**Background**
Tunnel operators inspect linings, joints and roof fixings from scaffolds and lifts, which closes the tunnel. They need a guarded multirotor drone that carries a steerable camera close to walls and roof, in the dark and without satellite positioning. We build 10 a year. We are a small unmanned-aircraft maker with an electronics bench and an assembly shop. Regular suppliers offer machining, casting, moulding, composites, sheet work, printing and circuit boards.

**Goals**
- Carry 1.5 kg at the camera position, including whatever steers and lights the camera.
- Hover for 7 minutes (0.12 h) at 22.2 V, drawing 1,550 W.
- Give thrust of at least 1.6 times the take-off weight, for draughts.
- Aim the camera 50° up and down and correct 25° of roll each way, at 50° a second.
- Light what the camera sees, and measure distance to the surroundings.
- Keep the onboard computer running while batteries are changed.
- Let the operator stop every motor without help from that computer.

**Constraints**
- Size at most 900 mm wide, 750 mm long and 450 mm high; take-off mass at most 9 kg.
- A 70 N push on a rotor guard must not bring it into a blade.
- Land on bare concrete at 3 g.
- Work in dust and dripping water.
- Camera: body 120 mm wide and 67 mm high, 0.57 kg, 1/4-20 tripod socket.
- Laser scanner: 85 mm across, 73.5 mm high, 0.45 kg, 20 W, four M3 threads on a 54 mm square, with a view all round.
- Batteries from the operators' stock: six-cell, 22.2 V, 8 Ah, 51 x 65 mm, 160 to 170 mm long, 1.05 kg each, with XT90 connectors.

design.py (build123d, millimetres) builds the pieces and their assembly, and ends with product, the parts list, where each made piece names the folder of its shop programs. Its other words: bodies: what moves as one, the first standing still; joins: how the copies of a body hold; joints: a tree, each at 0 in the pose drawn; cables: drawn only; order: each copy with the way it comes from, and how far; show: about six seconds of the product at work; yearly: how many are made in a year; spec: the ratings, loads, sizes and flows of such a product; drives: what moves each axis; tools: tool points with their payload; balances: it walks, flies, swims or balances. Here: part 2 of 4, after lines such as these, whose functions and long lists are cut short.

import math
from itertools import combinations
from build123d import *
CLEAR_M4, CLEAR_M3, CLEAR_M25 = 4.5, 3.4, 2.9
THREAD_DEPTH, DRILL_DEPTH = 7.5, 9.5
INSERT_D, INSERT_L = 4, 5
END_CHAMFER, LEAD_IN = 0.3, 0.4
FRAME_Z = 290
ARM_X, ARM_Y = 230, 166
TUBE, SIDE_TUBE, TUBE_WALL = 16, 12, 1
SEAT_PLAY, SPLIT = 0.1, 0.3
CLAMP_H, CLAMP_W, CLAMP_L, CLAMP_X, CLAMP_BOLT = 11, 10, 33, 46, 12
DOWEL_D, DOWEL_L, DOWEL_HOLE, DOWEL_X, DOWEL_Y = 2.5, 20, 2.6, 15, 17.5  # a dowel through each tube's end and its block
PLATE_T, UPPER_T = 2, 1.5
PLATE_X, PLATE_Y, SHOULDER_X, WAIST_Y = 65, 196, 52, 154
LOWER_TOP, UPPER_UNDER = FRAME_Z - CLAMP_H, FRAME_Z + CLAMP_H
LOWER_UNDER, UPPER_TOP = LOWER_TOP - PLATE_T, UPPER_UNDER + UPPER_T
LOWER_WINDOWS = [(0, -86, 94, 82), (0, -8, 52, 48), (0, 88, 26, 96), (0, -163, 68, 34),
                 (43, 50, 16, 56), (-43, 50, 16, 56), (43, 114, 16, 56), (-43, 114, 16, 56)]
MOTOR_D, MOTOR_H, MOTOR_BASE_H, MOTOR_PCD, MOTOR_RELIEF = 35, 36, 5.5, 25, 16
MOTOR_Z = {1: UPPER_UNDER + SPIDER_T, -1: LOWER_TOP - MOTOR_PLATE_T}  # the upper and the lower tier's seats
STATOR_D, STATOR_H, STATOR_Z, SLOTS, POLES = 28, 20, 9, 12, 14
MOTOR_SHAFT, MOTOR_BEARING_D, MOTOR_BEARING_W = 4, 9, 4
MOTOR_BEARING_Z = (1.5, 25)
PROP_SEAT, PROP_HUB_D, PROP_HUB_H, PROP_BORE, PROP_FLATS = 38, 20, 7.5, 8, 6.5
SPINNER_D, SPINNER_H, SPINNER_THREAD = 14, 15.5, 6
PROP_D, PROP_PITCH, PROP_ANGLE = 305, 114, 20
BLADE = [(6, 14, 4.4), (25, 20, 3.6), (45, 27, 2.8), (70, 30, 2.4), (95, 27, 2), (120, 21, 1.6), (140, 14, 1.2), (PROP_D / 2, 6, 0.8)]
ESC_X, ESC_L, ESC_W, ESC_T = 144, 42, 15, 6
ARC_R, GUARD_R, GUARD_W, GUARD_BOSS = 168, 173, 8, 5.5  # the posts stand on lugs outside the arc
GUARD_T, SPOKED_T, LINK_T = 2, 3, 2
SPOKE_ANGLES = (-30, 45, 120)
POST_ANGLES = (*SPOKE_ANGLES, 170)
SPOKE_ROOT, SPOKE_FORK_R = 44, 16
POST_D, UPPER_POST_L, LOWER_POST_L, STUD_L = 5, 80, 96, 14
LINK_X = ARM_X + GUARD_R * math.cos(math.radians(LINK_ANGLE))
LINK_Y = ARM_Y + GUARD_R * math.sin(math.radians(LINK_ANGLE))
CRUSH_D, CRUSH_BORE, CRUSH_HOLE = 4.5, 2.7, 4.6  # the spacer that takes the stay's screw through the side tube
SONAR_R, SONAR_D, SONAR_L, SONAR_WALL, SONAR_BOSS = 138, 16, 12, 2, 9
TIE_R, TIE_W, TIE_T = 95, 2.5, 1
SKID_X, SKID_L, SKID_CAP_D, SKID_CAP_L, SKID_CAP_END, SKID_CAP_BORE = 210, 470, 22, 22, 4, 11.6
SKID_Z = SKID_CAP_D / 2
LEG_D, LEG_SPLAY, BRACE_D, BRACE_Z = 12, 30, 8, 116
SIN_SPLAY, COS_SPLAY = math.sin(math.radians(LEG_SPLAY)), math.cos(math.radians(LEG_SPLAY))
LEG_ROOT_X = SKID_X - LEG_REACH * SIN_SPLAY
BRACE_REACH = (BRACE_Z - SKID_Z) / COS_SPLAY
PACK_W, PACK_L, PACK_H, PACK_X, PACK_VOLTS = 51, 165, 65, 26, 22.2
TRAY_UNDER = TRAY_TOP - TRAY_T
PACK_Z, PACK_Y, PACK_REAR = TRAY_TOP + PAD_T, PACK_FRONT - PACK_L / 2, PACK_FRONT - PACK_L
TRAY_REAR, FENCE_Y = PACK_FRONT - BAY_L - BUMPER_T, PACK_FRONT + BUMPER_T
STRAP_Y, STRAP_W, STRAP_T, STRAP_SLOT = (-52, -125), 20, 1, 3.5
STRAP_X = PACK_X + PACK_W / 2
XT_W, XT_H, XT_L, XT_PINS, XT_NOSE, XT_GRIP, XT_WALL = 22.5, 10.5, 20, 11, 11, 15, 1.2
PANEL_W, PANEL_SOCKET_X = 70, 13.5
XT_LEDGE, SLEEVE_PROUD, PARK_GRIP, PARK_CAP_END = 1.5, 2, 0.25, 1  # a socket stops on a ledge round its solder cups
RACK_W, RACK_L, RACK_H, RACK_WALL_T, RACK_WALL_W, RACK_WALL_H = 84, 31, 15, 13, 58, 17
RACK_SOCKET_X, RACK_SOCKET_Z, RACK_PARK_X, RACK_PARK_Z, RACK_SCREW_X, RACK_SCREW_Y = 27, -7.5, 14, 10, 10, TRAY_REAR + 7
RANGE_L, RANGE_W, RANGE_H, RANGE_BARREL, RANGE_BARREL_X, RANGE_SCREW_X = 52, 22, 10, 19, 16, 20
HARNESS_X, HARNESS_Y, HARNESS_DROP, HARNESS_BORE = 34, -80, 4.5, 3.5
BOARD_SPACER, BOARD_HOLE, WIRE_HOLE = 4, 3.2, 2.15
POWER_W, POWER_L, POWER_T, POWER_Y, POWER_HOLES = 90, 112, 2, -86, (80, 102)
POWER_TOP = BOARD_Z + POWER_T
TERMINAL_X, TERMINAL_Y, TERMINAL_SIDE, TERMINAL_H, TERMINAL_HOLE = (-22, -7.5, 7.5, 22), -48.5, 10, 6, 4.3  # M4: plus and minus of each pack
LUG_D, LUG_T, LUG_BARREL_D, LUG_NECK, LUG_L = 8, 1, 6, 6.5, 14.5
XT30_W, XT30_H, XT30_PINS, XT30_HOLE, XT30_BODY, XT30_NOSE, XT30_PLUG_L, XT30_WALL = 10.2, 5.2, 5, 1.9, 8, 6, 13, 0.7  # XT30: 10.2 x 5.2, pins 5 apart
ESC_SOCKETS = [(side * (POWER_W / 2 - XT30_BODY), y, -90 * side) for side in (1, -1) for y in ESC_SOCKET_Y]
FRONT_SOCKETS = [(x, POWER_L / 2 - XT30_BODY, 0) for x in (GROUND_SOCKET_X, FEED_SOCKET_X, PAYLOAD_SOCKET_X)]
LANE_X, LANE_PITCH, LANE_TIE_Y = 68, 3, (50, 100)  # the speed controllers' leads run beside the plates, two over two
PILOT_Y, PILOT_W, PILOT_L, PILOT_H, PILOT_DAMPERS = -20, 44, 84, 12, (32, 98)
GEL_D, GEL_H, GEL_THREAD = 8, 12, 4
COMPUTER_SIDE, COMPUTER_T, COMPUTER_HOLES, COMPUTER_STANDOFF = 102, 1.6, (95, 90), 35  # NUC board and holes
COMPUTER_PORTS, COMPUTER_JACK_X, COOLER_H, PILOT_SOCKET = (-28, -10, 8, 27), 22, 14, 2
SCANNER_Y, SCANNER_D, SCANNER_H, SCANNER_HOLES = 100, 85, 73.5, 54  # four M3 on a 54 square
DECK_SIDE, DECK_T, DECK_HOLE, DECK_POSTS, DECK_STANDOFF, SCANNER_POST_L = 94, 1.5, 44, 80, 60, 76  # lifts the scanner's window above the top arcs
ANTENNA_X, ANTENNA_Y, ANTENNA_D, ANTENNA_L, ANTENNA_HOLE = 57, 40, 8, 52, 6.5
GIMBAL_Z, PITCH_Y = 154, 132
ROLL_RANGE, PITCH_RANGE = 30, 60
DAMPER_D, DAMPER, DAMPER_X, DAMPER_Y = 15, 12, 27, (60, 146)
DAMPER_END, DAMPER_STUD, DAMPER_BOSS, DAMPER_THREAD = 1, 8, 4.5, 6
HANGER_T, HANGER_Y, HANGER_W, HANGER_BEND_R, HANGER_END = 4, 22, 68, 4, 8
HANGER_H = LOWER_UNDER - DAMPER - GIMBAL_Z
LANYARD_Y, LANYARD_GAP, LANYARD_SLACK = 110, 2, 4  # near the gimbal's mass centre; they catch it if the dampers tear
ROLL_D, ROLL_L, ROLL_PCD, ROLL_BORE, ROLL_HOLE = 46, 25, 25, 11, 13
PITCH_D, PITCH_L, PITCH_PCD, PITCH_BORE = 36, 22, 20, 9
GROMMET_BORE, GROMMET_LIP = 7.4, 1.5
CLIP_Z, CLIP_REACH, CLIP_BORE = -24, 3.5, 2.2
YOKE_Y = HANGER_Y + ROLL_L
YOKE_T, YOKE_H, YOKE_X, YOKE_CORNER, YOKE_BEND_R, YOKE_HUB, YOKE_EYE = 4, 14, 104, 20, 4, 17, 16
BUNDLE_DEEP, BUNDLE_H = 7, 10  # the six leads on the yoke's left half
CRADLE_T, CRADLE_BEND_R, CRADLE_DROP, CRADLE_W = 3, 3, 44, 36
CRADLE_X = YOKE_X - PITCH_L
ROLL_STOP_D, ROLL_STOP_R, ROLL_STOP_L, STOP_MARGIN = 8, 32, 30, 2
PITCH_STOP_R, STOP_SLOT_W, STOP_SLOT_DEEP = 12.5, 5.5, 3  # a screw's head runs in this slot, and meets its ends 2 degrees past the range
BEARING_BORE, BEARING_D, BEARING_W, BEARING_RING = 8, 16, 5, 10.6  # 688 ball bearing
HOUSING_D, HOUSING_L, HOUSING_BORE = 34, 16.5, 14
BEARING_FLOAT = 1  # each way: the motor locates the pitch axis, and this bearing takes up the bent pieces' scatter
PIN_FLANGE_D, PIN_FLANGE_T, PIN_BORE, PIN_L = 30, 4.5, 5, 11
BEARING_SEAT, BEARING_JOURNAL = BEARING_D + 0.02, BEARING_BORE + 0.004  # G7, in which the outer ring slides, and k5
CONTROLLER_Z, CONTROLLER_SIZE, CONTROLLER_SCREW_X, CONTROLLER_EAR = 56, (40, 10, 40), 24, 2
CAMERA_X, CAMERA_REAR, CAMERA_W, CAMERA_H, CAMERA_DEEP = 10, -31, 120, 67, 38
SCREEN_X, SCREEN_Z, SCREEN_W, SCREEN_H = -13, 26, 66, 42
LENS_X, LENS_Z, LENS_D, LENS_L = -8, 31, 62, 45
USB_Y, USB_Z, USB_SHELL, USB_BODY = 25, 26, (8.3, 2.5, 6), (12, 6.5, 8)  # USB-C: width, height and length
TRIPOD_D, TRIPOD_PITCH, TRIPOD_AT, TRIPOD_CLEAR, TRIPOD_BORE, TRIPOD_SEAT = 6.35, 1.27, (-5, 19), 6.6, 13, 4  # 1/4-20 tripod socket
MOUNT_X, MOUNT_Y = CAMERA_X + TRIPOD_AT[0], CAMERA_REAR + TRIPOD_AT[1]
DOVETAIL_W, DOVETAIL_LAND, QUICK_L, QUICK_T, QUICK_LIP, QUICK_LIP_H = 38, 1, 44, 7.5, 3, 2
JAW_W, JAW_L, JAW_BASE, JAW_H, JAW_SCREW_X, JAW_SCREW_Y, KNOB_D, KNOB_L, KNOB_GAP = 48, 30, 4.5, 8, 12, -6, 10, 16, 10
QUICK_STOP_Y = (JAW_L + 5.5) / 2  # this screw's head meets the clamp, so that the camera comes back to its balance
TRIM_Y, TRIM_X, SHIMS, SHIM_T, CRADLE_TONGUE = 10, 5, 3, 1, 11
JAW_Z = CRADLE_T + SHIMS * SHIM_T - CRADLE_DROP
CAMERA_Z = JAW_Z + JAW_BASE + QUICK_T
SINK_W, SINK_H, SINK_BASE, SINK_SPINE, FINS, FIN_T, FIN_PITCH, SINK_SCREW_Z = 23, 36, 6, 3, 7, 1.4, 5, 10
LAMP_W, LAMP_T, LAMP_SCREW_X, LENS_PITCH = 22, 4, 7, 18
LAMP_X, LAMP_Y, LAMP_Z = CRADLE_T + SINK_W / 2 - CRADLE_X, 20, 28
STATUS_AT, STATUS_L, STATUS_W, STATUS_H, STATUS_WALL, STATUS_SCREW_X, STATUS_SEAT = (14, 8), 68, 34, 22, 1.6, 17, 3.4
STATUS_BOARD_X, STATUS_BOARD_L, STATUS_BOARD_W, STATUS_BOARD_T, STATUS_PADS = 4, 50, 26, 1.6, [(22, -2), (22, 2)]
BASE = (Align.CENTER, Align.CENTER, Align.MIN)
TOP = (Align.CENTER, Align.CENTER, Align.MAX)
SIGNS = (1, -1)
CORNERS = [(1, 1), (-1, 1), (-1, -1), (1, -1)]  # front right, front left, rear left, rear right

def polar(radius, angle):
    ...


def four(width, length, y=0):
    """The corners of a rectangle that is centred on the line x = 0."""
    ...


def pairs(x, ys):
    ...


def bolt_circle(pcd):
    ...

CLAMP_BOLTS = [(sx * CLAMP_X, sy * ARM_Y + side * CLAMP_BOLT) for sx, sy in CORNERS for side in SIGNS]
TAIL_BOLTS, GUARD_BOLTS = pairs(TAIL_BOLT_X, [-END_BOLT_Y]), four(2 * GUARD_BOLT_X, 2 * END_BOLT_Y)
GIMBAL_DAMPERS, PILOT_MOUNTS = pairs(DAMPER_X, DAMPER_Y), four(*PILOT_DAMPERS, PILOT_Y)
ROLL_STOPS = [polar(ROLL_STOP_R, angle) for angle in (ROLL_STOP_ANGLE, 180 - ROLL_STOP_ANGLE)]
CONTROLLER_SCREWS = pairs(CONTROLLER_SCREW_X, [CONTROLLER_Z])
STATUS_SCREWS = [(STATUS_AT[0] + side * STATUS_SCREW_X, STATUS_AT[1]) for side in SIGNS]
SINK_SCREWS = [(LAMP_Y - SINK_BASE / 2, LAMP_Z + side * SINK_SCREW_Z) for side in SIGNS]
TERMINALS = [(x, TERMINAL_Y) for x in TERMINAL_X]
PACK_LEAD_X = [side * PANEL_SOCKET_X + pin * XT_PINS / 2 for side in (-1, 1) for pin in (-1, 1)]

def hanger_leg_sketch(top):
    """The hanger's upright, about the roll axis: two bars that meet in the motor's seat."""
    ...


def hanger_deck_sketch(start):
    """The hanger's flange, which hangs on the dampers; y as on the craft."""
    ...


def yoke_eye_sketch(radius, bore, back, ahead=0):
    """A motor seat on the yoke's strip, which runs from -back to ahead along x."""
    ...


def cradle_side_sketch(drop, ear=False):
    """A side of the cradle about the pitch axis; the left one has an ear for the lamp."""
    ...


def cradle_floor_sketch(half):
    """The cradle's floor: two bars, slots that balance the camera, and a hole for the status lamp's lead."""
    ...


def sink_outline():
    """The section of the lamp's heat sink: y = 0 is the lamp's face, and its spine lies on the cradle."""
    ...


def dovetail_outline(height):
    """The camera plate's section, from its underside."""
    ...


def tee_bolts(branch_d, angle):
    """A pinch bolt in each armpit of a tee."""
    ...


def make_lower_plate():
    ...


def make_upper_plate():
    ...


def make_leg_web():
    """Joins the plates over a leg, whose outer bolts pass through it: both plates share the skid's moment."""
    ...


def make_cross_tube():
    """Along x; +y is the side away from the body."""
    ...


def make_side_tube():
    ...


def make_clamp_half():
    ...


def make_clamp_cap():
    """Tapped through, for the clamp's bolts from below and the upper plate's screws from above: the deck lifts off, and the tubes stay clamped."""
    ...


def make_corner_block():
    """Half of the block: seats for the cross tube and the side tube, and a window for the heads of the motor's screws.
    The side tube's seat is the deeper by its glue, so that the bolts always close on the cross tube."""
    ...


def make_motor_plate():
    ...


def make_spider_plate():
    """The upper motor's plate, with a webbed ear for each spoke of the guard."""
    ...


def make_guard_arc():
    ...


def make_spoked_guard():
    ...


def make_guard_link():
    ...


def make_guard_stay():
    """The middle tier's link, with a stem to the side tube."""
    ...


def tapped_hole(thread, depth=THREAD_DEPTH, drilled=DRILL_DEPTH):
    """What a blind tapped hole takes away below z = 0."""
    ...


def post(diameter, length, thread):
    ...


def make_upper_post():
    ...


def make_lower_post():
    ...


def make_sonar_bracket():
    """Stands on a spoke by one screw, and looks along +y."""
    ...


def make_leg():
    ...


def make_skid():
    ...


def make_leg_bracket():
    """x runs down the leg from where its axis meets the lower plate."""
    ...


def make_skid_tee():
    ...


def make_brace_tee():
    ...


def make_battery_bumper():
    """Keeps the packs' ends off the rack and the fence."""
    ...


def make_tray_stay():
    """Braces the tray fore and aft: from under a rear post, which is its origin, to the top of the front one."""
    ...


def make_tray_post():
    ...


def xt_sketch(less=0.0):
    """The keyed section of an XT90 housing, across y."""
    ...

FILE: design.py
def make_scanner_deck():
    """Spreads the scanner's heat into the air that the upper propellers draw in."""
    with BuildPart() as deck:
        with BuildSketch():
            RectangleRounded(DECK_SIDE, DECK_SIDE, 7)
        extrude(amount=DECK_T)
        Hole(DECK_HOLE / 2)
        with Locations(*four(DECK_POSTS, DECK_POSTS), *four(SCANNER_HOLES, SCANNER_HOLES)):
            Hole(CLEAR_M3 / 2)
    return deck.part


def make_scanner_post():
    return post(POST_D, SCANNER_POST_L, 3)


def make_scanner_guard():
    with BuildPart() as guard:
        with BuildSketch():
            RectangleRounded(DECK_SIDE, DECK_SIDE, 7)
            Circle(DECK_POSTS / 2, mode=Mode.SUBTRACT)
        extrude(amount=LINK_T)
        with Locations(*four(DECK_POSTS, DECK_POSTS)):
            Hole(CLEAR_M3 / 2)
    return guard.part


def make_lamp_sink():
    """A length of finned profile; its origin is the middle of the lamp's face. Its spine passes heat on to the cradle."""
    with BuildPart() as sink:
        with BuildSketch():
            Polygon(*sink_outline(), align=None)
        extrude(amount=SINK_H / 2, both=True)
        with Locations(Plane.XZ), Locations(*pairs(LAMP_SCREW_X, [0])):
            Cylinder(2.5 / 2, SINK_BASE, align=BASE, mode=Mode.SUBTRACT)
        with Locations(*[Plane((-SINK_W / 2, -SINK_BASE / 2, side * SINK_SCREW_Z), z_dir=(-1, 0, 0)) for side in SIGNS]):
            add(tapped_hole(3), mode=Mode.SUBTRACT)
    return sink.part


# ---------------------------------------------------------------- gimbal

def make_hanger():
    """Its origin is the roll axis at the craft's centre."""
    outer = HANGER_BEND_R + HANGER_T
    back = HANGER_Y - HANGER_T
    seat = Plane.XZ.offset(-HANGER_Y)
    with BuildPart() as hanger:
        extrude(seat * hanger_leg_sketch(HANGER_H - outer), HANGER_T, dir=(0, -1, 0))
        extrude(Plane.XY.offset(HANGER_H) * hanger_deck_sketch(back + outer), HANGER_T, dir=(0, 0, -1))
        with BuildSketch(Plane.YZ):
            with Locations((back + outer, HANGER_H - outer)):
                Circle(outer)
                Circle(HANGER_BEND_R, mode=Mode.SUBTRACT)
                Rectangle(outer, outer, align=(Align.MAX, Align.MIN), mode=Mode.INTERSECT)
        extrude(amount=HANGER_W / 2, both=True)
        for holes, diameter in ((bolt_circle(ROLL_PCD), CLEAR_M3), (ROLL_STOPS, CLEAR_M4), (CONTROLLER_SCREWS, 3)):
            with Locations(seat), Locations(*holes):
                Cylinder(diameter / 2, HANGER_T, align=BASE, mode=Mode.SUBTRACT)
        with Locations(*[(x, y, HANGER_H) for x, y in GIMBAL_DAMPERS]):
            Hole(CLEAR_M3 / 2, HANGER_T)
    return hanger.part


def make_yoke():
    """A strip bent four times by 45 degrees. Its origin is the roll motor's face."""
    reach = PITCH_Y - YOKE_Y
    inner = [(YOKE_X, reach), (YOKE_X, YOKE_T + YOKE_CORNER), (YOKE_X - YOKE_CORNER, YOKE_T)]
    slant = YOKE_T * math.tan(math.radians(22.5))
    outer = [(YOKE_X + YOKE_T, reach), (YOKE_X + YOKE_T, YOKE_T + YOKE_CORNER - slant), (YOKE_X - YOKE_CORNER + slant, 0)]
    with BuildPart() as yoke:
        with BuildSketch():
            with BuildLine():
                inside = FilletPolyline(*inner, *[(-x, y) for x, y in inner[::-1]], radius=YOKE_BEND_R)
                outside = FilletPolyline(*outer, *[(-x, y) for x, y in outer[::-1]], radius=YOKE_BEND_R + YOKE_T)
                for side in SIGNS:
                    Line((side * YOKE_X, reach), (side * (YOKE_X + YOKE_T), reach))
            make_face()
        extrude(amount=YOKE_H / 2, both=True)
        seats = [(Plane.XZ.offset(-YOKE_T), yoke_eye_sketch(YOKE_HUB, ROLL_HOLE, 30, 30), ROLL_HOLE, ROLL_PCD, CLEAR_M3)]
        for x in (YOKE_X, -YOKE_X - YOKE_T):
            seats.append((Plane((x, reach, 0), (0, 1, 0), (1, 0, 0)), yoke_eye_sketch(YOKE_EYE, PITCH_BORE, 30), PITCH_BORE, PITCH_PCD, CLEAR_M25))
        for plane, eye, bore, pcd, clear in seats:
            extrude(plane * eye, YOKE_T, dir=plane.z_dir)
            with BuildSketch(plane):
                Circle(bore / 2)
                with Locations(*bolt_circle(pcd)):
                    Circle(clear / 2)
            extrude(amount=YOKE_T, mode=Mode.SUBTRACT)
    return yoke.part


def make_cradle():
    """Its origin is where the pitch axis crosses the roll axis."""
    outer = CRADLE_BEND_R + CRADLE_T
    with BuildPart() as cradle:
        extrude(Plane.XY.offset(-CRADLE_DROP) * cradle_floor_sketch(CRADLE_X - outer), CRADLE_T, dir=(0, 0, 1))
        with BuildSketch(Plane.XZ):
            with Locations((CRADLE_X - outer, outer - CRADLE_DROP)):
                Circle(outer)
                Circle(CRADLE_BEND_R, mode=Mode.SUBTRACT)
                Rectangle(outer, outer, align=(Align.MIN, Align.MAX), mode=Mode.INTERSECT)
            mirror(about=Plane.YZ)
        extrude(amount=CRADLE_W / 2, both=True)
        for x in (CRADLE_X - CRADLE_T, -CRADLE_X):
            side = Plane.YZ.offset(x)
            extrude(side * cradle_side_sketch(CRADLE_DROP - outer, ear=x < 0), CRADLE_T, dir=(1, 0, 0))
            with BuildSketch(side):
                with Locations(*bolt_circle(PITCH_PCD)):
                    Circle(CLEAR_M25 / 2)
                if x < 0:
                    with Locations(*SINK_SCREWS):
                        Circle(CLEAR_M3 / 2)
            extrude(amount=CRADLE_T, mode=Mode.SUBTRACT)
        with Locations(*[(x, y, CRADLE_T - CRADLE_DROP) for x, y in STATUS_SCREWS]):
            Hole(3 / 2, CRADLE_T)
    return cradle.part


def make_pivot_housing():
    """z = 0 lies on the yoke's arm; the other end has the bearing's seat and the stop's slot."""
    with BuildPart() as housing:
        Cylinder(HOUSING_D / 2, HOUSING_L, align=BASE)
        Hole(HOUSING_BORE / 2)
        with Locations((0, 0, HOUSING_L)):
            Hole(BEARING_SEAT / 2, BEARING_W + BEARING_FLOAT)
        chamfer(housing.faces().sort_by(Axis.Z)[-1].edges(), LEAD_IN)
        with BuildSketch(Plane.XY.offset(HOUSING_L)):
            SlotArc(Edge.make_circle(PITCH_STOP_R, start_angle=-PITCH_RANGE, end_angle=PITCH_RANGE), STOP_SLOT_W)
        extrude(amount=-STOP_SLOT_DEEP, mode=Mode.SUBTRACT)
        with Locations(*[Pos(*at) * Rot(180, 0, 0) for at in bolt_circle(PITCH_PCD)]):
            add(tapped_hole(2.5), mode=Mode.SUBTRACT)
    return housing.part


def make_pivot_pin():
    """Hollow, for the status lamp's lead; z = 0 lies on the cradle."""
    with BuildPart() as pin:
        Cylinder(PIN_FLANGE_D / 2, PIN_FLANGE_T, align=BASE)
        Cylinder(BEARING_RING / 2, PITCH_L - HOUSING_L, align=BASE)
        Cylinder(BEARING_JOURNAL / 2, PIN_L, align=BASE)
        chamfer(pin.faces().sort_by(Axis.Z)[-1].edges(), LEAD_IN)
        Hole(PIN_BORE / 2)
        with Locations(*bolt_circle(PITCH_PCD), (PITCH_STOP_R, 0)):
            Hole(2.5 / 2)
    return pin.part


def make_camera_plate():
    """Stays on the camera, whose back its lip squares; its origin is under the tripod screw."""
    with BuildPart() as plate:
        with BuildSketch(Plane.XZ):
            Polygon(*dovetail_outline(QUICK_T + QUICK_LIP_H), align=None)
        extrude(amount=QUICK_L / 2, both=True)
        with Locations((0, QUICK_LIP - QUICK_L / 2, QUICK_T)):
            Box(DOVETAIL_W, QUICK_L, QUICK_LIP_H, align=(Align.CENTER, Align.MIN, Align.MIN), mode=Mode.SUBTRACT)
        for width, depth in ((TRIPOD_BORE, TRIPOD_SEAT), (TRIPOD_CLEAR, QUICK_T)):
            with BuildSketch():
                SlotCenterToCenter(TRIM_X, width)
            extrude(amount=depth, mode=Mode.SUBTRACT)
        with Locations((0, QUICK_STOP_Y)):
            Hole(3 / 2)
    return plate.part


def make_balance_shim():
    with BuildPart() as shim:
        with BuildSketch():
            RectangleRounded(2 * JAW_SCREW_X + 12, JAW_L - 4, 3)
            RectangleRounded(2 * JAW_SCREW_X - 8, JAW_L - 14, 3, mode=Mode.SUBTRACT)
        extrude(amount=SHIM_T)
        with Locations(*pairs(JAW_SCREW_X, [JAW_SCREW_Y])):
            Hole(CLEAR_M3 / 2)
    return shim.part


def make_status_cover():
    """A red cup under the cradle, whose floor is z = 0; its two pillars press the board on the spacers."""
    ledge = -BOARD_SPACER - STATUS_BOARD_T
    with BuildPart() as cover:
        with BuildSketch(Plane.XY.offset(-0.3)):
            RectangleRounded(STATUS_L, STATUS_W, 6)
        extrude(amount=0.3 - STATUS_H)
        chamfer(cover.faces().sort_by(Axis.Z)[0].edges(), 4)
        offset(amount=-STATUS_WALL, openings=cover.faces().sort_by(Axis.Z)[-1])
        with Locations(*[(side * STATUS_SCREW_X, 0, -STATUS_H) for side in SIGNS]):
            Cylinder(4.8, STATUS_H + ledge, align=BASE)
        with Locations(*[Pos(side * STATUS_SCREW_X, 0, -STATUS_H) * Rot(180, 0, 0) for side in SIGNS]):
            CounterBoreHole(CLEAR_M3 / 2, 3.2, STATUS_H + ledge - STATUS_SEAT)
        with Locations((STATUS_L / 2, 0, 0)):
            Box(8, 4, -2 * ledge, mode=Mode.SUBTRACT)
    return cover.part


# ---------------------------------------------------------------- bought units

def make_motor_stator():
    """The base, its bearing tube and the twelve teeth."""
    with BuildPart() as stator:
        Cylinder(MOTOR_D / 2, MOTOR_BASE_H, align=BASE)
        chamfer(stator.edges().sort_by(Axis.Z)[0], 1.5)
        Cylinder(7, STATOR_Z + STATOR_H, align=BASE)
        with BuildSketch(Plane.XY.offset(STATOR_Z)):
            with PolarLocations(6, SLOTS):
                Rectangle(7, 2, align=(Align.MIN, Align.CENTER))
            with PolarLocations(STATOR_D / 2, SLOTS):
                Rectangle(1.4, 5.4, align=(Align.MAX, Align.CENTER))
            Circle(STATOR_D / 2, mode=Mode.INTERSECT)
        extrude(amount=STATOR_H)
        Hole(MOTOR_BEARING_D / 2 - 1)
        Cylinder(MOTOR_BEARING_D / 2, MOTOR_BEARING_Z[0] + MOTOR_BEARING_W, align=BASE, mode=Mode.SUBTRACT)
        with Locations((0, 0, STATOR_Z + STATOR_H)):
            Hole(MOTOR_BEARING_D / 2, STATOR_Z + STATOR_H - MOTOR_BEARING_Z[1])
        with Locations(*bolt_circle(MOTOR_PCD)):
            Cylinder(3 / 2, MOTOR_BASE_H, align=BASE, mode=Mode.SUBTRACT)
    return stator.part


def make_motor_winding():
    with BuildPart() as winding:
        with BuildSketch(Plane.XY.offset(STATOR_Z - 2)):
            with PolarLocations(9.8, SLOTS):
                Trapezoid(5.8, 5, 81, rotation=90)
        extrude(amount=STATOR_H + 4)
        with BuildSketch(Plane.XY.offset(STATOR_Z - 2)):
            Circle(9)
            Circle(7, mode=Mode.SUBTRACT)
        extrude(amount=1)
        with BuildSketch(Plane.XY.offset(STATOR_Z)):
            with PolarLocations(9.8, SLOTS):
                Rectangle(6, 2)
        extrude(amount=STATOR_H, mode=Mode.SUBTRACT)
    return winding.part


def ring(bore, outside, width):
    with BuildPart() as part:
        Cylinder(outside / 2, width, align=BASE)
        Hole(bore / 2)
    return part.part


def make_motor_bell():
    """Spoked cap, steel ring with its magnets, shaft with its clip, and the propeller's seat."""
    r, skirt, shaft = MOTOR_D / 2, MOTOR_BASE_H + 0.8, MOTOR_SHAFT / 2 - 0.02
    clip, collar = MOTOR_BEARING_Z[0] - 0.1, STATOR_Z + STATOR_H + 0.1
    with BuildPart() as bell:
        with BuildSketch(Plane.XZ):
            Polygon((0, 0.4), (3, 0.4), (3, clip), (shaft, clip), (shaft, collar), (3, collar), (3, MOTOR_H - 3),
                    (r - 4, MOTOR_H - 3), (r - 1.3, MOTOR_H - 5), (r - 1.3, skirt), (r, skirt), (r, MOTOR_H - 4),
                    (r - 5, MOTOR_H), (8, MOTOR_H), (8, PROP_SEAT), (PROP_BORE / 2, PROP_SEAT), (PROP_BORE / 2, PROP_SEAT + 6),
                    (SPINNER_THREAD / 2, PROP_SEAT + 6), (SPINNER_THREAD / 2, PROP_SEAT + 17), (0, PROP_SEAT + 17), align=None)
        revolve(axis=Axis.Z)
        with BuildSketch(Plane.XY.offset(STATOR_Z)):
            with PolarLocations(STATOR_D / 2 + 0.3, POLES):
                Rectangle(2.2, 5.4, align=(Align.MIN, Align.CENTER))
        extrude(amount=STATOR_H)
        with Locations((0, 0, MOTOR_H)), PolarLocations(11.8, 6):
            Hole(3, 5)
        with Locations(*[(0, side * (PROP_FLATS / 2 + 1), PROP_SEAT) for side in SIGNS]):
            Box(PROP_BORE, 2, PROP_HUB_H, align=BASE, mode=Mode.SUBTRACT)
    return bell.part


def make_propeller(hand):
    """Lifts toward +z when it turns anticlockwise (hand 1) or clockwise (hand -1)."""
    with BuildPart() as propeller:
        for radius, chord, thickness in BLADE:
            twist = min(math.degrees(math.atan(PROP_PITCH / (2 * math.pi * radius))), 0.8 * radius)
            with BuildSketch(Plane.YZ.offset(radius).rotated((hand * twist, 0, 0))):
                with BuildLine():
                    nose, tail = (hand * chord / 2, -thickness / 4), (-hand * chord / 2, -thickness / 4)
                    Spline(nose, (hand * chord / 4, 0.55 * thickness), (-hand * chord / 6, 0.45 * thickness), tail)
                    Spline(tail, (hand * chord / 5, -0.4 * thickness), nose)
                make_face()
        blade = loft()
        add(blade.rotate(Axis.Z, 180))
        Cylinder(PROP_HUB_D / 2, PROP_HUB_H, rotation=(0, 0, 90))
        with BuildSketch():
            Circle((PROP_BORE + SEAT_PLAY / 2) / 2)
            Rectangle(PROP_HUB_D, PROP_FLATS + SEAT_PLAY / 2, mode=Mode.INTERSECT)
        extrude(amount=PROP_HUB_H, both=True, mode=Mode.SUBTRACT)
    return propeller.part


def make_spinner():
    with BuildPart() as spinner:
        with BuildSketch(Plane.XZ):
            with BuildLine():
                Polyline((0, SPINNER_H), (0, 11), (SPINNER_THREAD / 2, 11), (SPINNER_THREAD / 2, 0), (SPINNER_D / 2, 0), (SPINNER_D / 2, 3))
                RadiusArc((SPINNER_D / 2, 3), (1, SPINNER_H), -18)
                Line((1, SPINNER_H), (0, SPINNER_H))
            make_face()
        revolve(axis=Axis.Z)
        with Locations(Plane((0, 0, 12.6), z_dir=(1, 0, 0))):
            Hole(1)
    return spinner.part


def case(length, width, height, radius=2):
    """A cased module that stands on z = 0."""
    with BuildPart() as module:
        with BuildSketch():
            RectangleRounded(length, width, radius)
        extrude(amount=height)
        chamfer(module.faces().sort_by(Axis.Z)[-1].edges(), 0.8)
    return module.part


def gimbal_stator(diameter, length, pcd, bore, thread):
    """Base with its encoder, bearing tube and wound teeth; z = 0 is the face that is screwed on."""
    with BuildPart() as stator:
        Cylinder(diameter / 2, 7, align=BASE)
        Cylinder(bore / 2 + 5, length - 7.2, align=BASE)
        with BuildSketch(Plane.XY.offset(8.5)):
            with PolarLocations(bore / 2 + 4, SLOTS):
                Rectangle(diameter / 2 - bore / 2 - 7.7, 3.6, align=(Align.MIN, Align.CENTER))
        extrude(amount=length - 16)
        Hole(bore / 2 + 1.03)
        with Locations(*bolt_circle(pcd)):
            Cylinder(thread / 2, 6, align=BASE, mode=Mode.SUBTRACT)
    return stator.part


def gimbal_rotor(diameter, length, pcd, bore, thread):
    """Bell with its magnet ring and hollow shaft; its face is z = length."""
    r = diameter / 2
    with BuildPart() as rotor:
        with BuildSketch(Plane.XZ):
            Polygon((bore / 2, 0.5), (bore / 2 + 1, 0.5), (bore / 2 + 1, length - 7), (r - 3, length - 7), (r - 3, 7.5), (r, 7.5), (r, length - 2.5),
                    (r - 2.5, length), (bore / 2, length), align=None)
        revolve(axis=Axis.Z)
        with Locations(*[(x, y, length) for x, y in bolt_circle(pcd)]):
            Hole(thread / 2, 6)
    return rotor.part


def make_gimbal_controller():
    """Lies on the hanger's back, which is y = 0."""
    width, depth, height = CONTROLLER_SIZE
    with BuildPart() as controller:
        with BuildSketch(Plane.XZ):
            RectangleRounded(width, height, 3)
        extrude(amount=depth)
        with BuildSketch(Plane.XZ):
            SlotCenterToCenter(2 * CONTROLLER_SCREW_X, 9)
            with Locations(*pairs(CONTROLLER_SCREW_X, [0])):
                Circle(3.2 / 2, mode=Mode.SUBTRACT)
        extrude(amount=CONTROLLER_EAR)
    return controller.part


def make_camera_body():
    """Its origin is the middle of its lower rear edge."""
    r = LENS_D / 2
    with BuildPart() as body:
        with BuildSketch() as plan:
            Rectangle(CAMERA_W, CAMERA_DEEP, align=(Align.CENTER, Align.MIN))
            with Locations((CAMERA_W / 2, 0)):
                Rectangle(30, 53, align=(Align.MAX, Align.MIN))
            fillet(plan.vertices(), 5)
        extrude(amount=CAMERA_H - 4)
        chamfer(body.faces().sort_by(Axis.Z)[-1].edges(), 1.5)
        with Locations((30, 14, CAMERA_H - 4), (49, 13, CAMERA_H - 4)):  # mode and control dials
            Cylinder(8.5, 4, align=BASE)
        with Locations((46, 43, CAMERA_H - 4)):  # shutter button
            Cylinder(5, 3, align=BASE)
        with Locations((LENS_X, 16, CAMERA_H - 4)):  # accessory shoe
            Box(21, 20, 3, align=BASE)
        with BuildSketch(Plane.XZ):  # eyecup
            with Locations((-41, 56)):
                RectangleRounded(26, 14, 4)
        extrude(amount=7)
        with BuildSketch(Plane.XZ):  # screen frame and control wheel
            with Locations((SCREEN_X, SCREEN_Z)):
                RectangleRounded(SCREEN_W + 10, SCREEN_H + 4, 2)
            with Locations((41, 20)):
                Circle(9.5)
            with Locations((35, 5), (48, 5), (35, 36), (48, 36)):
                Circle(2.5)
        extrude(amount=2)
        with BuildSketch(Plane((LENS_X, CAMERA_DEEP, LENS_Z))):  # lens
            Polygon((0, 0), (r - 1, 0), (r - 1, 10), (r, 10), (r, 30), (r - 3, 30), (r - 3, LENS_L), (r - 9, LENS_L), (r - 14, LENS_L - 4), (0, LENS_L - 2),
                    align=None)
        revolve(axis=Axis((LENS_X, 0, LENS_Z), (0, 1, 0)))
        with Locations(TRIPOD_AT):
            Cylinder(TRIPOD_D / 2, 6.5, align=BASE, mode=Mode.SUBTRACT)
        with BuildSketch(Plane((-CAMERA_W / 2, USB_Y, USB_Z), (0, 1, 0), (1, 0, 0))):
            SlotOverall(*USB_SHELL[:2])
        extrude(amount=USB_SHELL[2], mode=Mode.SUBTRACT)
    return body.part


def make_usb_adapter():
    """Goes into the camera along +z. The lead ends in a keyed SH plug of 5 x 3, which passes the hollow shafts and their grommets."""
    with BuildPart() as adapter:
        Box(*USB_BODY, align=TOP)
        with BuildSketch():
            SlotOverall(*USB_SHELL[:2])
        extrude(amount=USB_SHELL[2])
    return adapter.part


def make_camera_clamp():
    """Drawn shut on the camera plate, with its knob toward +x."""
    with BuildPart() as clamp:
        with BuildSketch():
            RectangleRounded(JAW_W, JAW_L, 3)
        extrude(amount=JAW_H)
        with BuildSketch(Plane.XZ):
            with Locations((0, JAW_BASE)):
                Polygon(*dovetail_outline(QUICK_T), align=None)
        extrude(amount=JAW_L, both=True, mode=Mode.SUBTRACT)
        with Locations(Plane((JAW_W / 2, 0, KNOB_D / 2 + 0.5), z_dir=(1, 0, 0))):
            Cylinder(2, KNOB_GAP, align=BASE)
            with Locations((0, 0, KNOB_GAP)):
                Cylinder(KNOB_D / 2, KNOB_L, align=BASE)
        with Locations(*pairs(JAW_SCREW_X, [JAW_SCREW_Y])):
            Cylinder(3 / 2, JAW_BASE, align=BASE, mode=Mode.SUBTRACT)
    return clamp.part


def make_camera_screen():
    with BuildPart() as screen:
        with BuildSketch(Plane.XZ.offset(2)):
            with Locations((SCREEN_X, SCREEN_Z)):
                Rectangle(SCREEN_W, SCREEN_H)
        extrude(amount=0.8)
    return screen.part


def make_scanner():
    """Base, optical window and finned cap, with the plug's boss toward +x."""
    r = SCANNER_D / 2
    with BuildPart() as scanner:
        with BuildSketch(Plane.XZ):
            Polygon((0, 0), (r, 0), (r, 19), (r - 3, 22), (r - 4.5, 50), (r - 1.5, 52), (r - 1.5, 59), (20, 59), (20, SCANNER_H), (0, SCANNER_H), align=None)
        revolve(axis=Axis.Z)
        with BuildSketch(Plane.XY.offset(59)):
            with PolarLocations(18, 24):
                Rectangle(r - 20, 1.6, align=(Align.MIN, Align.CENTER))
        extrude(amount=SCANNER_H - 59)
        with BuildSketch(Plane.YZ.offset(r - 4)):
            with Locations((0, 10)):
                Circle(7)
        extrude(amount=10)
        with Locations(*four(SCANNER_HOLES, SCANNER_HOLES)):
            Cylinder(3 / 2, 7, align=BASE, mode=Mode.SUBTRACT)
    return scanner.part

def make_computer():
    """The bare board, with memory below, a blower above, its sockets toward +x and its supply socket in front."""
    with BuildPart() as computer:
        with BuildSketch():
            RectangleRounded(COMPUTER_SIDE, COMPUTER_SIDE, 3)
            with Locations(*four(*COMPUTER_HOLES)):
                Circle(3.2 / 2, mode=Mode.SUBTRACT)
        extrude(amount=COMPUTER_T)
        with Locations((0, 15, 0), (0, -22, 0)):
            Box(68, 30, 4, align=TOP)
        with Locations(*[(COMPUTER_SIDE / 2 - 9, y, COMPUTER_T) for y in COMPUTER_PORTS]):
            Box(18, 15, 13, align=BASE)
        with Locations((COMPUTER_JACK_X, COMPUTER_SIDE / 2 - 6, COMPUTER_T)):
            Box(10, 12, 10, align=BASE)
        with Locations((-6, 0, COMPUTER_T)):
            Cylinder(32, COOLER_H, align=BASE)
            with Locations((-22, 0, 0)):
                Box(36, 66, COOLER_H, align=BASE)
        with Locations((-6, 0, COMPUTER_T + COOLER_H)):
            Hole(22, 9)
            Cylinder(9, 9, align=TOP)
            with PolarLocations(15, 13):
                Box(13, 0.8, 9, align=TOP)
        with Locations((-46, 0, COMPUTER_T + COOLER_H / 2)), GridLocations(0, 5, 1, 12):
            Box(16, 3.4, 10, mode=Mode.SUBTRACT)
    return computer.part


def make_autopilot():
    """A cased board with a row of keyed sockets in each side and end."""
    with BuildPart() as autopilot:
        add(case(PILOT_W, PILOT_L, PILOT_H, 4))
        with Locations(*[(x, y, PILOT_H / 2) for x, y in pairs(PILOT_W / 2, [0])]):
            Box(2 * PILOT_SOCKET, PILOT_L - 10, 5, mode=Mode.SUBTRACT)
        with Locations(*[(0, side * PILOT_L / 2, PILOT_H / 2) for side in SIGNS]):
            Box(PILOT_W - 16, 2 * PILOT_SOCKET, 5, mode=Mode.SUBTRACT)
    return autopilot.part


def make_rangefinder():
    with BuildPart() as finder:
        with BuildSketch():
            RectangleRounded(RANGE_L, RANGE_W, 3)
        extrude(amount=RANGE_H)
        with Locations(*[(side * RANGE_BARREL_X, 0, RANGE_H) for side in SIGNS]):
            Cylinder(RANGE_BARREL / 2, 12, align=BASE)
        with Locations(*[(side * RANGE_BARREL_X, 0, RANGE_H + 12) for side in SIGNS]):
            Hole(RANGE_BARREL / 2 - 1.5, 3)
        with Locations(*pairs(RANGE_SCREW_X, [0])):
            Cylinder(3 / 2, THREAD_DEPTH, align=BASE, mode=Mode.SUBTRACT)
    return finder.part


def make_lamp():
    """Two lenses on a metal-cored board; it shines along +z."""
    with BuildPart() as lamp:
        with BuildSketch():
            RectangleRounded(LAMP_W, SINK_H, 3)
            with Locations(*pairs(LAMP_SCREW_X, [0])):
                Circle(2.7 / 2, mode=Mode.SUBTRACT)
        extrude(amount=LAMP_T)
        with Locations((0, 0, LAMP_T)), GridLocations(0, LENS_PITCH, 1, 2):
            Cone(6, 8, 7, align=BASE)
    return lamp.part


def puck(diameter, height, mouth):
    """A sounder or transducer with its mouth toward +z."""
    with BuildPart() as part:
        Cylinder(diameter / 2, height, align=BASE)
        chamfer(part.edges().sort_by(Axis.Z)[-1], 0.8)
        with Locations((0, 0, height)):
            Hole(mouth / 2, 1.5)
    return part.part


def make_button():
    with BuildPart() as button:
        Box(12, 12, 6, align=BASE)
        Cylinder(4, 10, align=BASE)
    return button.part


def make_antenna():
    with BuildPart() as antenna:
        Cylinder(ANTENNA_D / 2 + 0.5, 14, align=BASE)
        Cone(ANTENNA_D / 2, ANTENNA_D / 2 - 1, ANTENNA_L, align=BASE)
        fillet(antenna.edges().sort_by(Axis.Z)[-1], 2)
        Cylinder(6 / 2, 7, align=TOP)
    return antenna.part


def make_pack():
    with BuildPart() as pack:
        Box(PACK_W, PACK_L, PACK_H, align=BASE)
        fillet(pack.edges(), 2)
    return pack.part


def make_strap():
    """Round both packs and the tray; z = 0 is the tray's underside."""
    height = PACK_Z + PACK_H - TRAY_UNDER
    with BuildPart() as strap:
        with BuildSketch(Plane.XZ) as loop:
            with Locations((0, height / 2)):
                Rectangle(2 * (STRAP_X + STRAP_T), height + 2 * STRAP_T)
                fillet(loop.vertices(), 2)
                RectangleRounded(2 * STRAP_X, height, 1, mode=Mode.SUBTRACT)
        extrude(amount=STRAP_W / 2, both=True)
    return strap.part


def make_xt_socket():
    """Its mouth is y = 0, and faces -y."""
    with BuildPart() as socket:
        extrude(xt_sketch(), XT_L, dir=(0, 1, 0))
        extrude(xt_sketch(XT_WALL), XT_NOSE, dir=(0, 1, 0), mode=Mode.SUBTRACT)
        with BuildSketch(Plane.XZ.offset(-XT_NOSE)):
            with Locations(*pairs(XT_PINS / 2, [0])):
                Circle(4.5 / 2)
        extrude(amount=XT_NOSE - 2)
    return socket.part


def make_xt_plug():
    with BuildPart() as plug:
        extrude(xt_sketch(), XT_GRIP, dir=(0, -1, 0))
        extrude(xt_sketch(XT_WALL), XT_NOSE, dir=(0, 1, 0))
        with BuildSketch(Plane.XZ.offset(-XT_NOSE)):
            with Locations(*pairs(XT_PINS / 2, [0])):
                Circle(4.5 / 2)
        extrude(amount=XT_NOSE - 1, mode=Mode.SUBTRACT)
        with Locations(*[(0, -y, side * XT_H / 2) for y in (4, 7, 10) for side in SIGNS]):  # finger grooves
            Box(XT_W - 9, 1.2, 1, mode=Mode.SUBTRACT)
    return plug.part


def xt30_nose_sketch():
    """The keyed section of an XT30's nose, across y, on a board's top."""
    with BuildSketch(Plane.XZ) as sketch:
        with Locations((0, XT30_H / 2)):
            Rectangle(XT30_W - 2 * XT30_WALL, XT30_H - 2 * XT30_WALL)
        chamfer(sketch.vertices().group_by(Axis.X)[0], 1)
    return sketch.sketch


def make_lead_socket():
    """Its origin lies between its pins, and its nose points to +y."""
    with BuildPart() as socket:
        with Locations((0, XT30_BODY)):
            Box(XT30_W, XT30_BODY + 2, XT30_H, align=(Align.CENTER, Align.MAX, Align.MIN))
        extrude(Pos(0, XT30_BODY) * xt30_nose_sketch(), XT30_NOSE, dir=(0, 1, 0))
    return socket.part


def make_lead_plug():
    """Its origin is its socket's."""
    with BuildPart() as plug:
        with Locations((0, XT30_BODY)):
            Box(XT30_W, XT30_PLUG_L, XT30_H, align=(Align.CENTER, Align.MIN, Align.MIN))
        extrude(Pos(0, XT30_BODY) * xt30_nose_sketch(), XT30_NOSE, dir=(0, 1, 0), mode=Mode.SUBTRACT)
    return plug.part


def make_pack_terminal():
    with BuildPart() as terminal:
        Box(TERMINAL_SIDE, TERMINAL_SIDE, TERMINAL_H, align=BASE)
        Hole(4 / 2)
    return terminal.part


def make_cable_lug():
    """Its ring lies on z = 0; its barrel hangs beside the terminal, toward -y."""
    with BuildPart() as lug:
        Cylinder(LUG_D / 2, LUG_T, align=BASE)
        Box(LUG_BARREL_D / 2, LUG_NECK + 2, LUG_T, align=(Align.CENTER, Align.MAX, Align.MIN))
        with BuildSketch(Plane.XZ.offset(LUG_NECK)):
            with Locations((0, LUG_T - LUG_BARREL_D / 2 + 0.2)):
                Circle(LUG_BARREL_D / 2)
        extrude(amount=LUG_L - LUG_NECK)
        Hole(TERMINAL_HOLE / 2)
    return lug.part


def make_parking_cap():
    """Its mouth is y = 0; drawn at its free size, it grips a plug's nose."""
    with BuildPart() as cap:
        extrude(xt_sketch(), XT_NOSE + PARK_CAP_END, dir=(0, 1, 0))
        extrude(xt_sketch(XT_WALL + PARK_GRIP), XT_NOSE, dir=(0, 1, 0), mode=Mode.SUBTRACT)
    return cap.part


def make_skid_cap():
    with BuildPart() as cap:
        Cylinder(SKID_CAP_D / 2, SKID_CAP_L, align=BASE)
        fillet(cap.edges().filter_by(GeomType.CIRCLE), 3)
        with Locations((0, 0, SKID_CAP_L)):
            Hole(SKID_CAP_BORE / 2, SKID_CAP_L - SKID_CAP_END)
    return cap.part


def make_damper(diameter, height, thread):
    """The waisted rubber of a bobbin mount, which is bonded between two steel ends."""
    with BuildPart() as damper:
        with BuildSketch(Plane.XZ):
            with BuildLine():
                r, top, floor = diameter / 2, height - DAMPER_END, height - thread
                Polyline((r, top), (DAMPER_BOSS / 2, top), (DAMPER_BOSS / 2, floor), (0, floor), (0, DAMPER_END), (r, DAMPER_END))
                ThreePointArc((r, DAMPER_END), (0.85 * r, height / 2), (r, top))
            make_face()
        revolve(axis=Axis.Z)
    return damper.part


def make_damper_stud(diameter):
    with BuildPart() as stud:
        Cylinder(diameter / 2, DAMPER_END, align=BASE)
        Cylinder(3 / 2, DAMPER_STUD, align=TOP)
    return stud.part


def make_damper_socket(diameter, height, thread):
    with BuildPart() as socket:
        with Locations((0, 0, height)):
            Cylinder(diameter / 2, DAMPER_END, align=TOP)
            Cylinder(DAMPER_BOSS / 2, thread, align=TOP)
            Hole(3 / 2)
    return socket.part


def make_grommet(hole, bore, length, lip=0):
    """A rubber sleeve that goes down into a hole at z = 0, drawn at its free size."""
    with BuildPart() as grommet:
        Cylinder(1.03 * hole / 2, length, align=TOP)
        if lip:
            Cylinder(hole / 2 + lip, 1, align=BASE)
        Hole(bore / 2)
    return grommet.part


def make_cable_clip(reach, width, height):
    """Stuck on at z = 0; the leads run along y."""
    with BuildPart() as clip:
        Box(width + 5, 8, 1, align=BASE)
        with BuildSketch(Plane.XZ):
            RectangleRounded(width + 1.6, reach + height / 2 + 0.8, 1, align=(Align.CENTER, Align.MIN))
            with Locations((0, reach)):
                RectangleRounded(width, height, 0.4 * height, mode=Mode.SUBTRACT)
        extrude(amount=2, both=True)
    return clip.part


def cable_tie(corners, head):
    """Drawn tight round corners that lie across x; its head hangs under a point of the loop."""
    with BuildPart() as tie:
        with BuildSketch(Plane.YZ):
            inside = Polygon(*corners, align=None)
            offset(amount=TIE_T)
            add(inside, mode=Mode.SUBTRACT)
        extrude(amount=TIE_W / 2, both=True)
        with Locations((0, *head)):
            Box(TIE_W + 2, 4, 3.5, align=TOP)
    return tie.part


def make_cable_tie():
    """Round a spoke, which runs along x under z = 0, and the lead on it."""
    side = [(GUARD_W / 2, -SPOKED_T), (GUARD_W / 2, 0), (0.8, 2)]
    return cable_tie(side + [(-y, z) for y, z in side[::-1]], (0, -SPOKED_T))


def make_lead_tie():
    """Round the lower plate's edge and the leads beside it; y runs outward from the craft's middle, and z = 0 is the plate's underside."""
    x, _, width, _ = LOWER_WINDOWS[4]
    rail, near, far, middle = x + width / 2, LANE_X - LANE_PITCH / 2, LANE_X + 1.5 * LANE_PITCH, PLATE_T + CLAMP_H
    return cable_tie([(rail, 0), (PLATE_X, 0), (far, middle - LANE_PITCH), (far, middle + LANE_PITCH), (near, middle + LANE_PITCH), (rail, PLATE_T)],
                     ((rail + PLATE_X) / 2, 0))


def make_yoke_tie():
    """Round the yoke's strip, whose back is y = 0, and the leads on its front."""
    side = [(0, YOKE_H / 2), (YOKE_T, YOKE_H / 2), (YOKE_T + BUNDLE_DEEP, BUNDLE_H / 2)]
    return cable_tie([(y, -z) for y, z in side] + side[::-1], (YOKE_T / 2, -YOKE_H / 2))


def make_lanyard():
    """A knotted strap, which lies close round a rail of the lower plate and hangs slack round the hanger's bar below it.
    y runs outward from the craft's middle, and z = 0 is the plate's underside."""
    x, _, width, _ = LOWER_WINDOWS[6]
    near, far, low = LOWER_WINDOWS[2][2] / 2, x - width / 2, -DAMPER - HANGER_T - LANYARD_SLACK
    return cable_tie([(near - LANYARD_GAP, low), (far + LANYARD_GAP, low), (far, 0), (far, PLATE_T), (near, PLATE_T), (near, 0)],
                     ((near + far) / 2, low))


def make_standoff(length, stud=0):
    with BuildPart() as standoff:
        with BuildSketch():
            RegularPolygon(5.5 / 2, 6, major_radius=False)
        extrude(amount=length)
        Cylinder(3 / 2, THREAD_DEPTH, align=BASE, mode=Mode.SUBTRACT)
        with Locations((0, 0, length)):
            if stud:
                Cylinder(3 / 2, stud, align=BASE)
            else:
                Hole(3 / 2, THREAD_DEPTH)
    return standoff.part


# ---------------------------------------------------------------- standard parts

def make_cap_screw(thread, length):
    head, key = {2.5: (4.5, 2), 3: (5.5, 2.5)}[thread]
    with BuildPart() as screw:
        Cylinder(head / 2, thread, align=BASE)
        Cylinder(thread / 2, length, align=TOP)
        with BuildSketch(Plane.XY.offset(thread)):
            RegularPolygon(key / 2, 6, major_radius=False)
        extrude(amount=-0.55 * thread, mode=Mode.SUBTRACT)
    return screw.part


def make_button_screw(thread, length):
    head, height, key = {2.5: (4.7, 1.4, 1.5), 3: (5.7, 1.65, 2), 4: (7.6, 2.2, 2.5)}[thread]
    with BuildPart() as screw:
        with BuildSketch(Plane.XZ):
            with BuildLine():
                Polyline((0.22 * head, height), (0, height), (0, -length), (thread / 2, -length), (thread / 2, 0), (head / 2, 0), (head / 2, 0.2))
                RadiusArc((head / 2, 0.2), (0.22 * head, height), -0.6 * head)
            make_face()
        revolve(axis=Axis.Z)
        with BuildSketch(Plane.XY.offset(height)):
            RegularPolygon(key / 2, 6, major_radius=False)
        extrude(amount=-0.65 * height, mode=Mode.SUBTRACT)
    return screw.part


def make_nut(thread):
    flats, hexagon, height = {2.5: (5, 2, 2.75), 3: (5.5, 2.4, 4), 6: (10, 3.2, 3.2)}[thread]
    with BuildPart() as nut:
        with BuildSketch():
            RegularPolygon(flats / 2, 6, major_radius=False)
        extrude(amount=hexagon)
        Cylinder(0.45 * flats, height, align=BASE)
        Hole(thread / 2)
    return nut.part


def make_tripod_screw():
    with BuildPart() as screw:
        Cylinder(6, 3.5, align=BASE)
        Cylinder(TRIPOD_D / 2, QUICK_T - TRIPOD_SEAT + 4.5, align=TOP)
        with Locations((0, 0, 3.5)):
            Box(12, 1.6, 1.5, align=TOP, mode=Mode.SUBTRACT)
    return screw.part


def make_rod(diameter, length):
    with BuildPart() as rod:
        Cylinder(diameter / 2, length, align=TOP)
        chamfer(rod.edges().filter_by(GeomType.CIRCLE), END_CHAMFER)
    return rod.part


def make_dowel():
    with BuildPart() as dowel:
        Cylinder(DOWEL_D / 2, DOWEL_L, align=BASE)
        chamfer(dowel.edges().filter_by(GeomType.CIRCLE), END_CHAMFER)
    return dowel.part


def make_insert(thread, length):
    with BuildPart() as insert:
        Cylinder((thread + 1) / 2, length, align=TOP)
        Hole(thread / 2)
    return insert.part


# ---------------------------------------------------------------- places

OVER = Rot(180, 0, 0)
SIDES = [Rot(0, 0, 0), Rot(0, 0, 180)]  # right and left, or front and rear
HANDS = {(1, 1): Rot(0, 0, 0), (-1, 1): Rot(0, 180, 0), (-1, -1): Rot(0, 0, 180), (1, -1): Rot(180, 0, 0)}


def above(points, z):
    return [Pos(x, y, z) for x, y in points]


def below(points, z):
    return [Pos(x, y, z) * OVER for x, y in points]


def facing(origin, way, x=None):
    """A place whose z points along way."""
    return Location(Plane(origin, x_dir=x, z_dir=way))


def round_motors(offsets):
    """Points given about the front right motor, at all four corners."""
    return [(sx * (ARM_X + x), sy * (ARM_Y + y)) for sx, sy in CORNERS for x, y in offsets]


def flat_corners(z, thickness):
    """A flat piece at each corner, turned over for the other hand."""
    return [Pos(sx * ARM_X, sy * ARM_Y, z + thickness / 2) * HANDS[sx, sy] * Pos(0, 0, -thickness / 2) for sx, sy in CORNERS]


# Rotors 1 to 4 are the upper ones, 5 to 8 the lower; sense 1 is anticlockwise from above
ROTORS = [(sx, sy, tier, sx * sy * tier) for tier in SIGNS for sx, sy in CORNERS]
ROTOR_NAMES = [f"{'upper' if tier > 0 else 'lower'} {'front' if sy > 0 else 'rear'} {'right' if sx > 0 else 'left'} rotor" for sx, sy, tier, _ in ROTORS]
MOTORS = [Pos(sx * ARM_X, sy * ARM_Y, MOTOR_Z[tier]) * Rot(90 - 90 * tier, 0, 0) for sx, sy, tier, _ in ROTORS]
BELLS = [motor * Rot(0, 0, sx * sy * PROP_ANGLE) for motor, (sx, sy, _, _) in zip(MOTORS, ROTORS)]
PROPELLERS = [(bell * Pos(0, 0, PROP_SEAT + PROP_HUB_H / 2) * Rot(90 - 90 * tier, 0, 0), sense) for bell, (_, _, tier, sense) in zip(BELLS, ROTORS)]
ESCS = [Pos(sx * ESC_X, sy * ARM_Y, FRAME_Z) * Rot(-sy * (45 - 45 * tier), 0, 0) * Pos(0, 0, TUBE / 2) for sx, sy, tier, _ in ROTORS]

POSTS = round_motors([polar(GUARD_R, angle) for angle in POST_ANGLES])
SPOKE_BOLTS = round_motors([polar(SPOKE_ROOT, angle) for angle in SPOKE_ANGLES])
LINK_BOLTS = four(2 * LINK_X, 2 * LINK_Y)
SONAR_AT = polar(SONAR_R, SPOKE_ANGLES[-1])
SONARS = [Pos(x, y, UPPER_UNDER) * SIDES[y < 0] for x, y in round_motors([SONAR_AT])]
TIES = [Pos(x, y, UPPER_UNDER) * Rot(0, 0, math.copysign(SPOKE_ANGLES[-1], x * y)) for x, y in round_motors([polar(TIE_R, SPOKE_ANGLES[-1])])]

LEG_WAY = Vector(-SIN_SPLAY, 0, COS_SPLAY)
SKID_AT = Vector(SKID_X, 0, SKID_Z)
SKID_TEES = [side * facing(SKID_AT, (COS_SPLAY, 0, SIN_SPLAY), (0, 1, 0)) for side in SIDES]
BRACE_TEES = [side * facing(SKID_AT + LEG_WAY * BRACE_REACH, (0, -1, 0), LEG_WAY) for side in SIDES]
BRACKETS = [side * facing((LEG_ROOT_X, 0, LOWER_UNDER), (0, -1, 0), -LEG_WAY) for side in SIDES]
TEE_BOLTS = [*[place * Pos(*at) for place in SKID_TEES for at in tee_bolts(LEG_D, 90)],
             *[place * Pos(*at) for place in BRACE_TEES for at in tee_bolts(BRACE_D, 90 - LEG_SPLAY)]]

RACK = Pos(0, TRAY_REAR, TRAY_UNDER)
PANEL_SOCKETS = [Pos(side * PANEL_SOCKET_X, -PLATE_Y, FRAME_Z) for side in SIGNS]
RACK_SOCKETS = [RACK * Pos(side * RACK_SOCKET_X, -XT_L, RACK_SOCKET_Z) for side in SIGNS]
PARKED_PLUGS = [RACK * Pos(side * RACK_PARK_X, -RACK_WALL_T - PARK_CAP_END, RACK_PARK_Z) for side in SIGNS]
LEAD_SOCKETS = [Pos(x, POWER_Y + y, POWER_TOP) * Rot(0, 0, angle) for x, y, angle in ESC_SOCKETS + FRONT_SOCKETS]
PACK_TERMINALS = [Pos(x, POWER_Y + y, POWER_TOP) for x, y in TERMINALS]
LUGS = [place * Pos(0, 0, TERMINAL_H) * Rot(0, 0, math.degrees(math.atan2(lead - x, ARM_Y - TUBE / 2 + POWER_Y + y)))
        for place, (x, y), lead in zip(PACK_TERMINALS, TERMINALS, PACK_LEAD_X)]

HANGER_BACK = HANGER_Y - HANGER_T
ROLL_MOTOR = facing((0, HANGER_Y, GIMBAL_Z), (0, 1, 0), (1, 0, 0))
PITCH_MOTOR = facing((-YOKE_X, PITCH_Y, GIMBAL_Z), (1, 0, 0), (0, 1, 0))
PIVOT = facing((YOKE_X, PITCH_Y, GIMBAL_Z), (-1, 0, 0), (0, 1, 0))
PIVOT_PIN = PIVOT * Pos(0, 0, PITCH_L) * OVER
CRADLE = Pos(0, PITCH_Y, GIMBAL_Z)
CRADLE_FLOOR = CRADLE * Pos(0, 0, -CRADLE_DROP)
CAMERA = CRADLE * Pos(CAMERA_X, CAMERA_REAR, CAMERA_Z)
STATUS = CRADLE_FLOOR * Pos(*STATUS_AT)
CAMERA_CLAMP = CRADLE * Pos(MOUNT_X, MOUNT_Y, JAW_Z)
CAMERA_PLATE = CAMERA_CLAMP * Pos(0, 0, JAW_BASE)
USB_ADAPTER = CAMERA * facing((-CAMERA_W / 2, USB_Y, USB_Z), (1, 0, 0), (0, 1, 0))
LAMP_SINK = CRADLE * Pos(LAMP_X, LAMP_Y, LAMP_Z)
LAMP = LAMP_SINK * facing((0, 0, 0), (0, 1, 0), (1, 0, 0))

if __name__ == "__main__":
    m3_nut, m25_nut = make_nut(3), make_nut(2.5)
    m3x5, m3x6, m3x8, m3x10, m3x12, m3x14 = (make_button_screw(3, length) for length in (5, 6, 8, 10, 12, 14))
    m25x6, m25x8, m25x10, m25x20 = (make_button_screw(2.5, length) for length in (6, 8, 10, 20))
    cap_m3x8, cap_m3x16, cap_m3x18, cap_m3x30, cap_m3x35 = (make_cap_screw(3, length) for length in (8, 16, 18, 30, 35))
    cross_tube, side_tube, clamp_half, clamp_cap, corner_block = make_cross_tube(), make_side_tube(), make_clamp_half(), make_clamp_cap(), make_corner_block()
    motor_plate, spider_plate, frame_spacer = make_motor_plate(), make_spider_plate(), make_standoff(2 * CLAMP_H)
    stator, winding, bell, spinner = make_motor_stator(), make_motor_winding(), make_motor_bell(), make_spinner()
    motor_bearing, esc = ring(MOTOR_SHAFT, MOTOR_BEARING_D, MOTOR_BEARING_W), case(ESC_L, ESC_W, ESC_T)
    anticlockwise, clockwise = make_propeller(1), make_propeller(-1)
    guard_arc, spoked_guard, guard_link, guard_stay = make_guard_arc(), make_spoked_guard(), make_guard_link(), make_guard_stay()
    upper_post, lower_post, stud, crush_spacer = make_upper_post(), make_lower_post(), make_rod(2.5, STUD_L), ring(CRUSH_BORE, CRUSH_D, SIDE_TUBE - TUBE_WALL)
    sonar_bracket, sonar, m25_insert, m3_insert = make_sonar_bracket(), puck(SONAR_D, SONAR_L + 2, 11), make_insert(2.5, 4), make_insert(3, INSERT_L)
    leg_bracket, leg, skid, skid_tee, brace_tee, skid_cap = make_leg_bracket(), make_leg(), make_skid(), make_skid_tee(), make_brace_tee(), make_skid_cap()
    tray_post, pack, strap, xt_socket, xt_plug, rangefinder = make_tray_post(), make_pack(), make_strap(), make_xt_socket(), make_xt_plug(), make_rangefinder()
    bumper, parking_cap, spoke_tie, lead_tie = make_battery_bumper(), make_parking_cap(), make_cable_tie(), make_lead_tie()
    leg_web, dowel, tray_stay, balance_shim = make_leg_web(), make_dowel(), make_tray_stay(), make_balance_shim()
    lead_socket, lead_plug, terminal, lug, m4x6 = make_lead_socket(), make_lead_plug(), make_pack_terminal(), make_cable_lug(), make_button_screw(4, 6)
    cable_clip, harness_clip = make_cable_clip(CLIP_REACH, CLIP_BORE, CLIP_BORE), make_cable_clip(HARNESS_DROP, HARNESS_BORE + XT_PINS / 2, HARNESS_BORE)
    board_spacer, antenna, antenna_nut = ring(BOARD_HOLE, 6, BOARD_SPACER), make_antenna(), make_nut(6)
    pilot_damper, pilot_stud, pilot_socket = make_damper(GEL_D, GEL_H, GEL_THREAD), make_damper_stud(GEL_D), make_damper_socket(GEL_D, GEL_H, GEL_THREAD)
    gimbal_damper, gimbal_stud = make_damper(DAMPER_D, DAMPER, DAMPER_THREAD), make_damper_stud(DAMPER_D)
    gimbal_socket = make_damper_socket(DAMPER_D, DAMPER, DAMPER_THREAD)
    roll_grommet = make_grommet(ROLL_HOLE, ROLL_BORE, YOKE_T, GROMMET_LIP)
    yoke_grommet, cradle_grommet = (make_grommet(PITCH_BORE, GROMMET_BORE, sheet, GROMMET_LIP) for sheet in (YOKE_T, CRADLE_T))
    computer_standoff, deck_standoff, scanner_post = make_standoff(COMPUTER_STANDOFF), make_standoff(DECK_STANDOFF, 8), make_scanner_post()
    roll_stop, m4x10, lanyard = post(ROLL_STOP_D, ROLL_STOP_L, 4), make_button_screw(4, 10), make_lanyard()
    roll_motor, pitch_motor = (ROLL_D, ROLL_L, ROLL_PCD, ROLL_BORE, 3), (PITCH_D, PITCH_L, PITCH_PCD, PITCH_BORE, 2.5)

    assembly = Compound(children=[
        Pos(0, 0, LOWER_UNDER) * make_lower_plate(),  # Lower plate-1
        Pos(0, 0, UPPER_UNDER) * make_upper_plate(),  # Upper plate-1
        *[side * Pos(0, ARM_Y, FRAME_Z) * cross_tube for side in SIDES],  # Cross tube
        *[side * Pos(ARM_X, 0, FRAME_Z) * Rot(0, 0, 90) * side_tube for side in SIDES],  # Side tube
        *[place * clamp_half for place in below(four(2 * CLAMP_X, 2 * ARM_Y), FRAME_Z)],  # Clamp half
        *[place * clamp_cap for place in above(four(2 * CLAMP_X, 2 * ARM_Y), FRAME_Z)],  # Clamp cap
        *[place * cap_m3x18 for place in below(CLAMP_BOLTS, LOWER_UNDER)],  # Clamp bolt
        *[place * m3x6 for place in above(CLAMP_BOLTS, UPPER_TOP)],  # Plate screw
        *[place * cap_m3x30 for place in below(TAIL_BOLTS, LOWER_UNDER)],  # Frame bolt
        *[place * m3_nut for place in above(TAIL_BOLTS, UPPER_TOP)],  # Frame nut
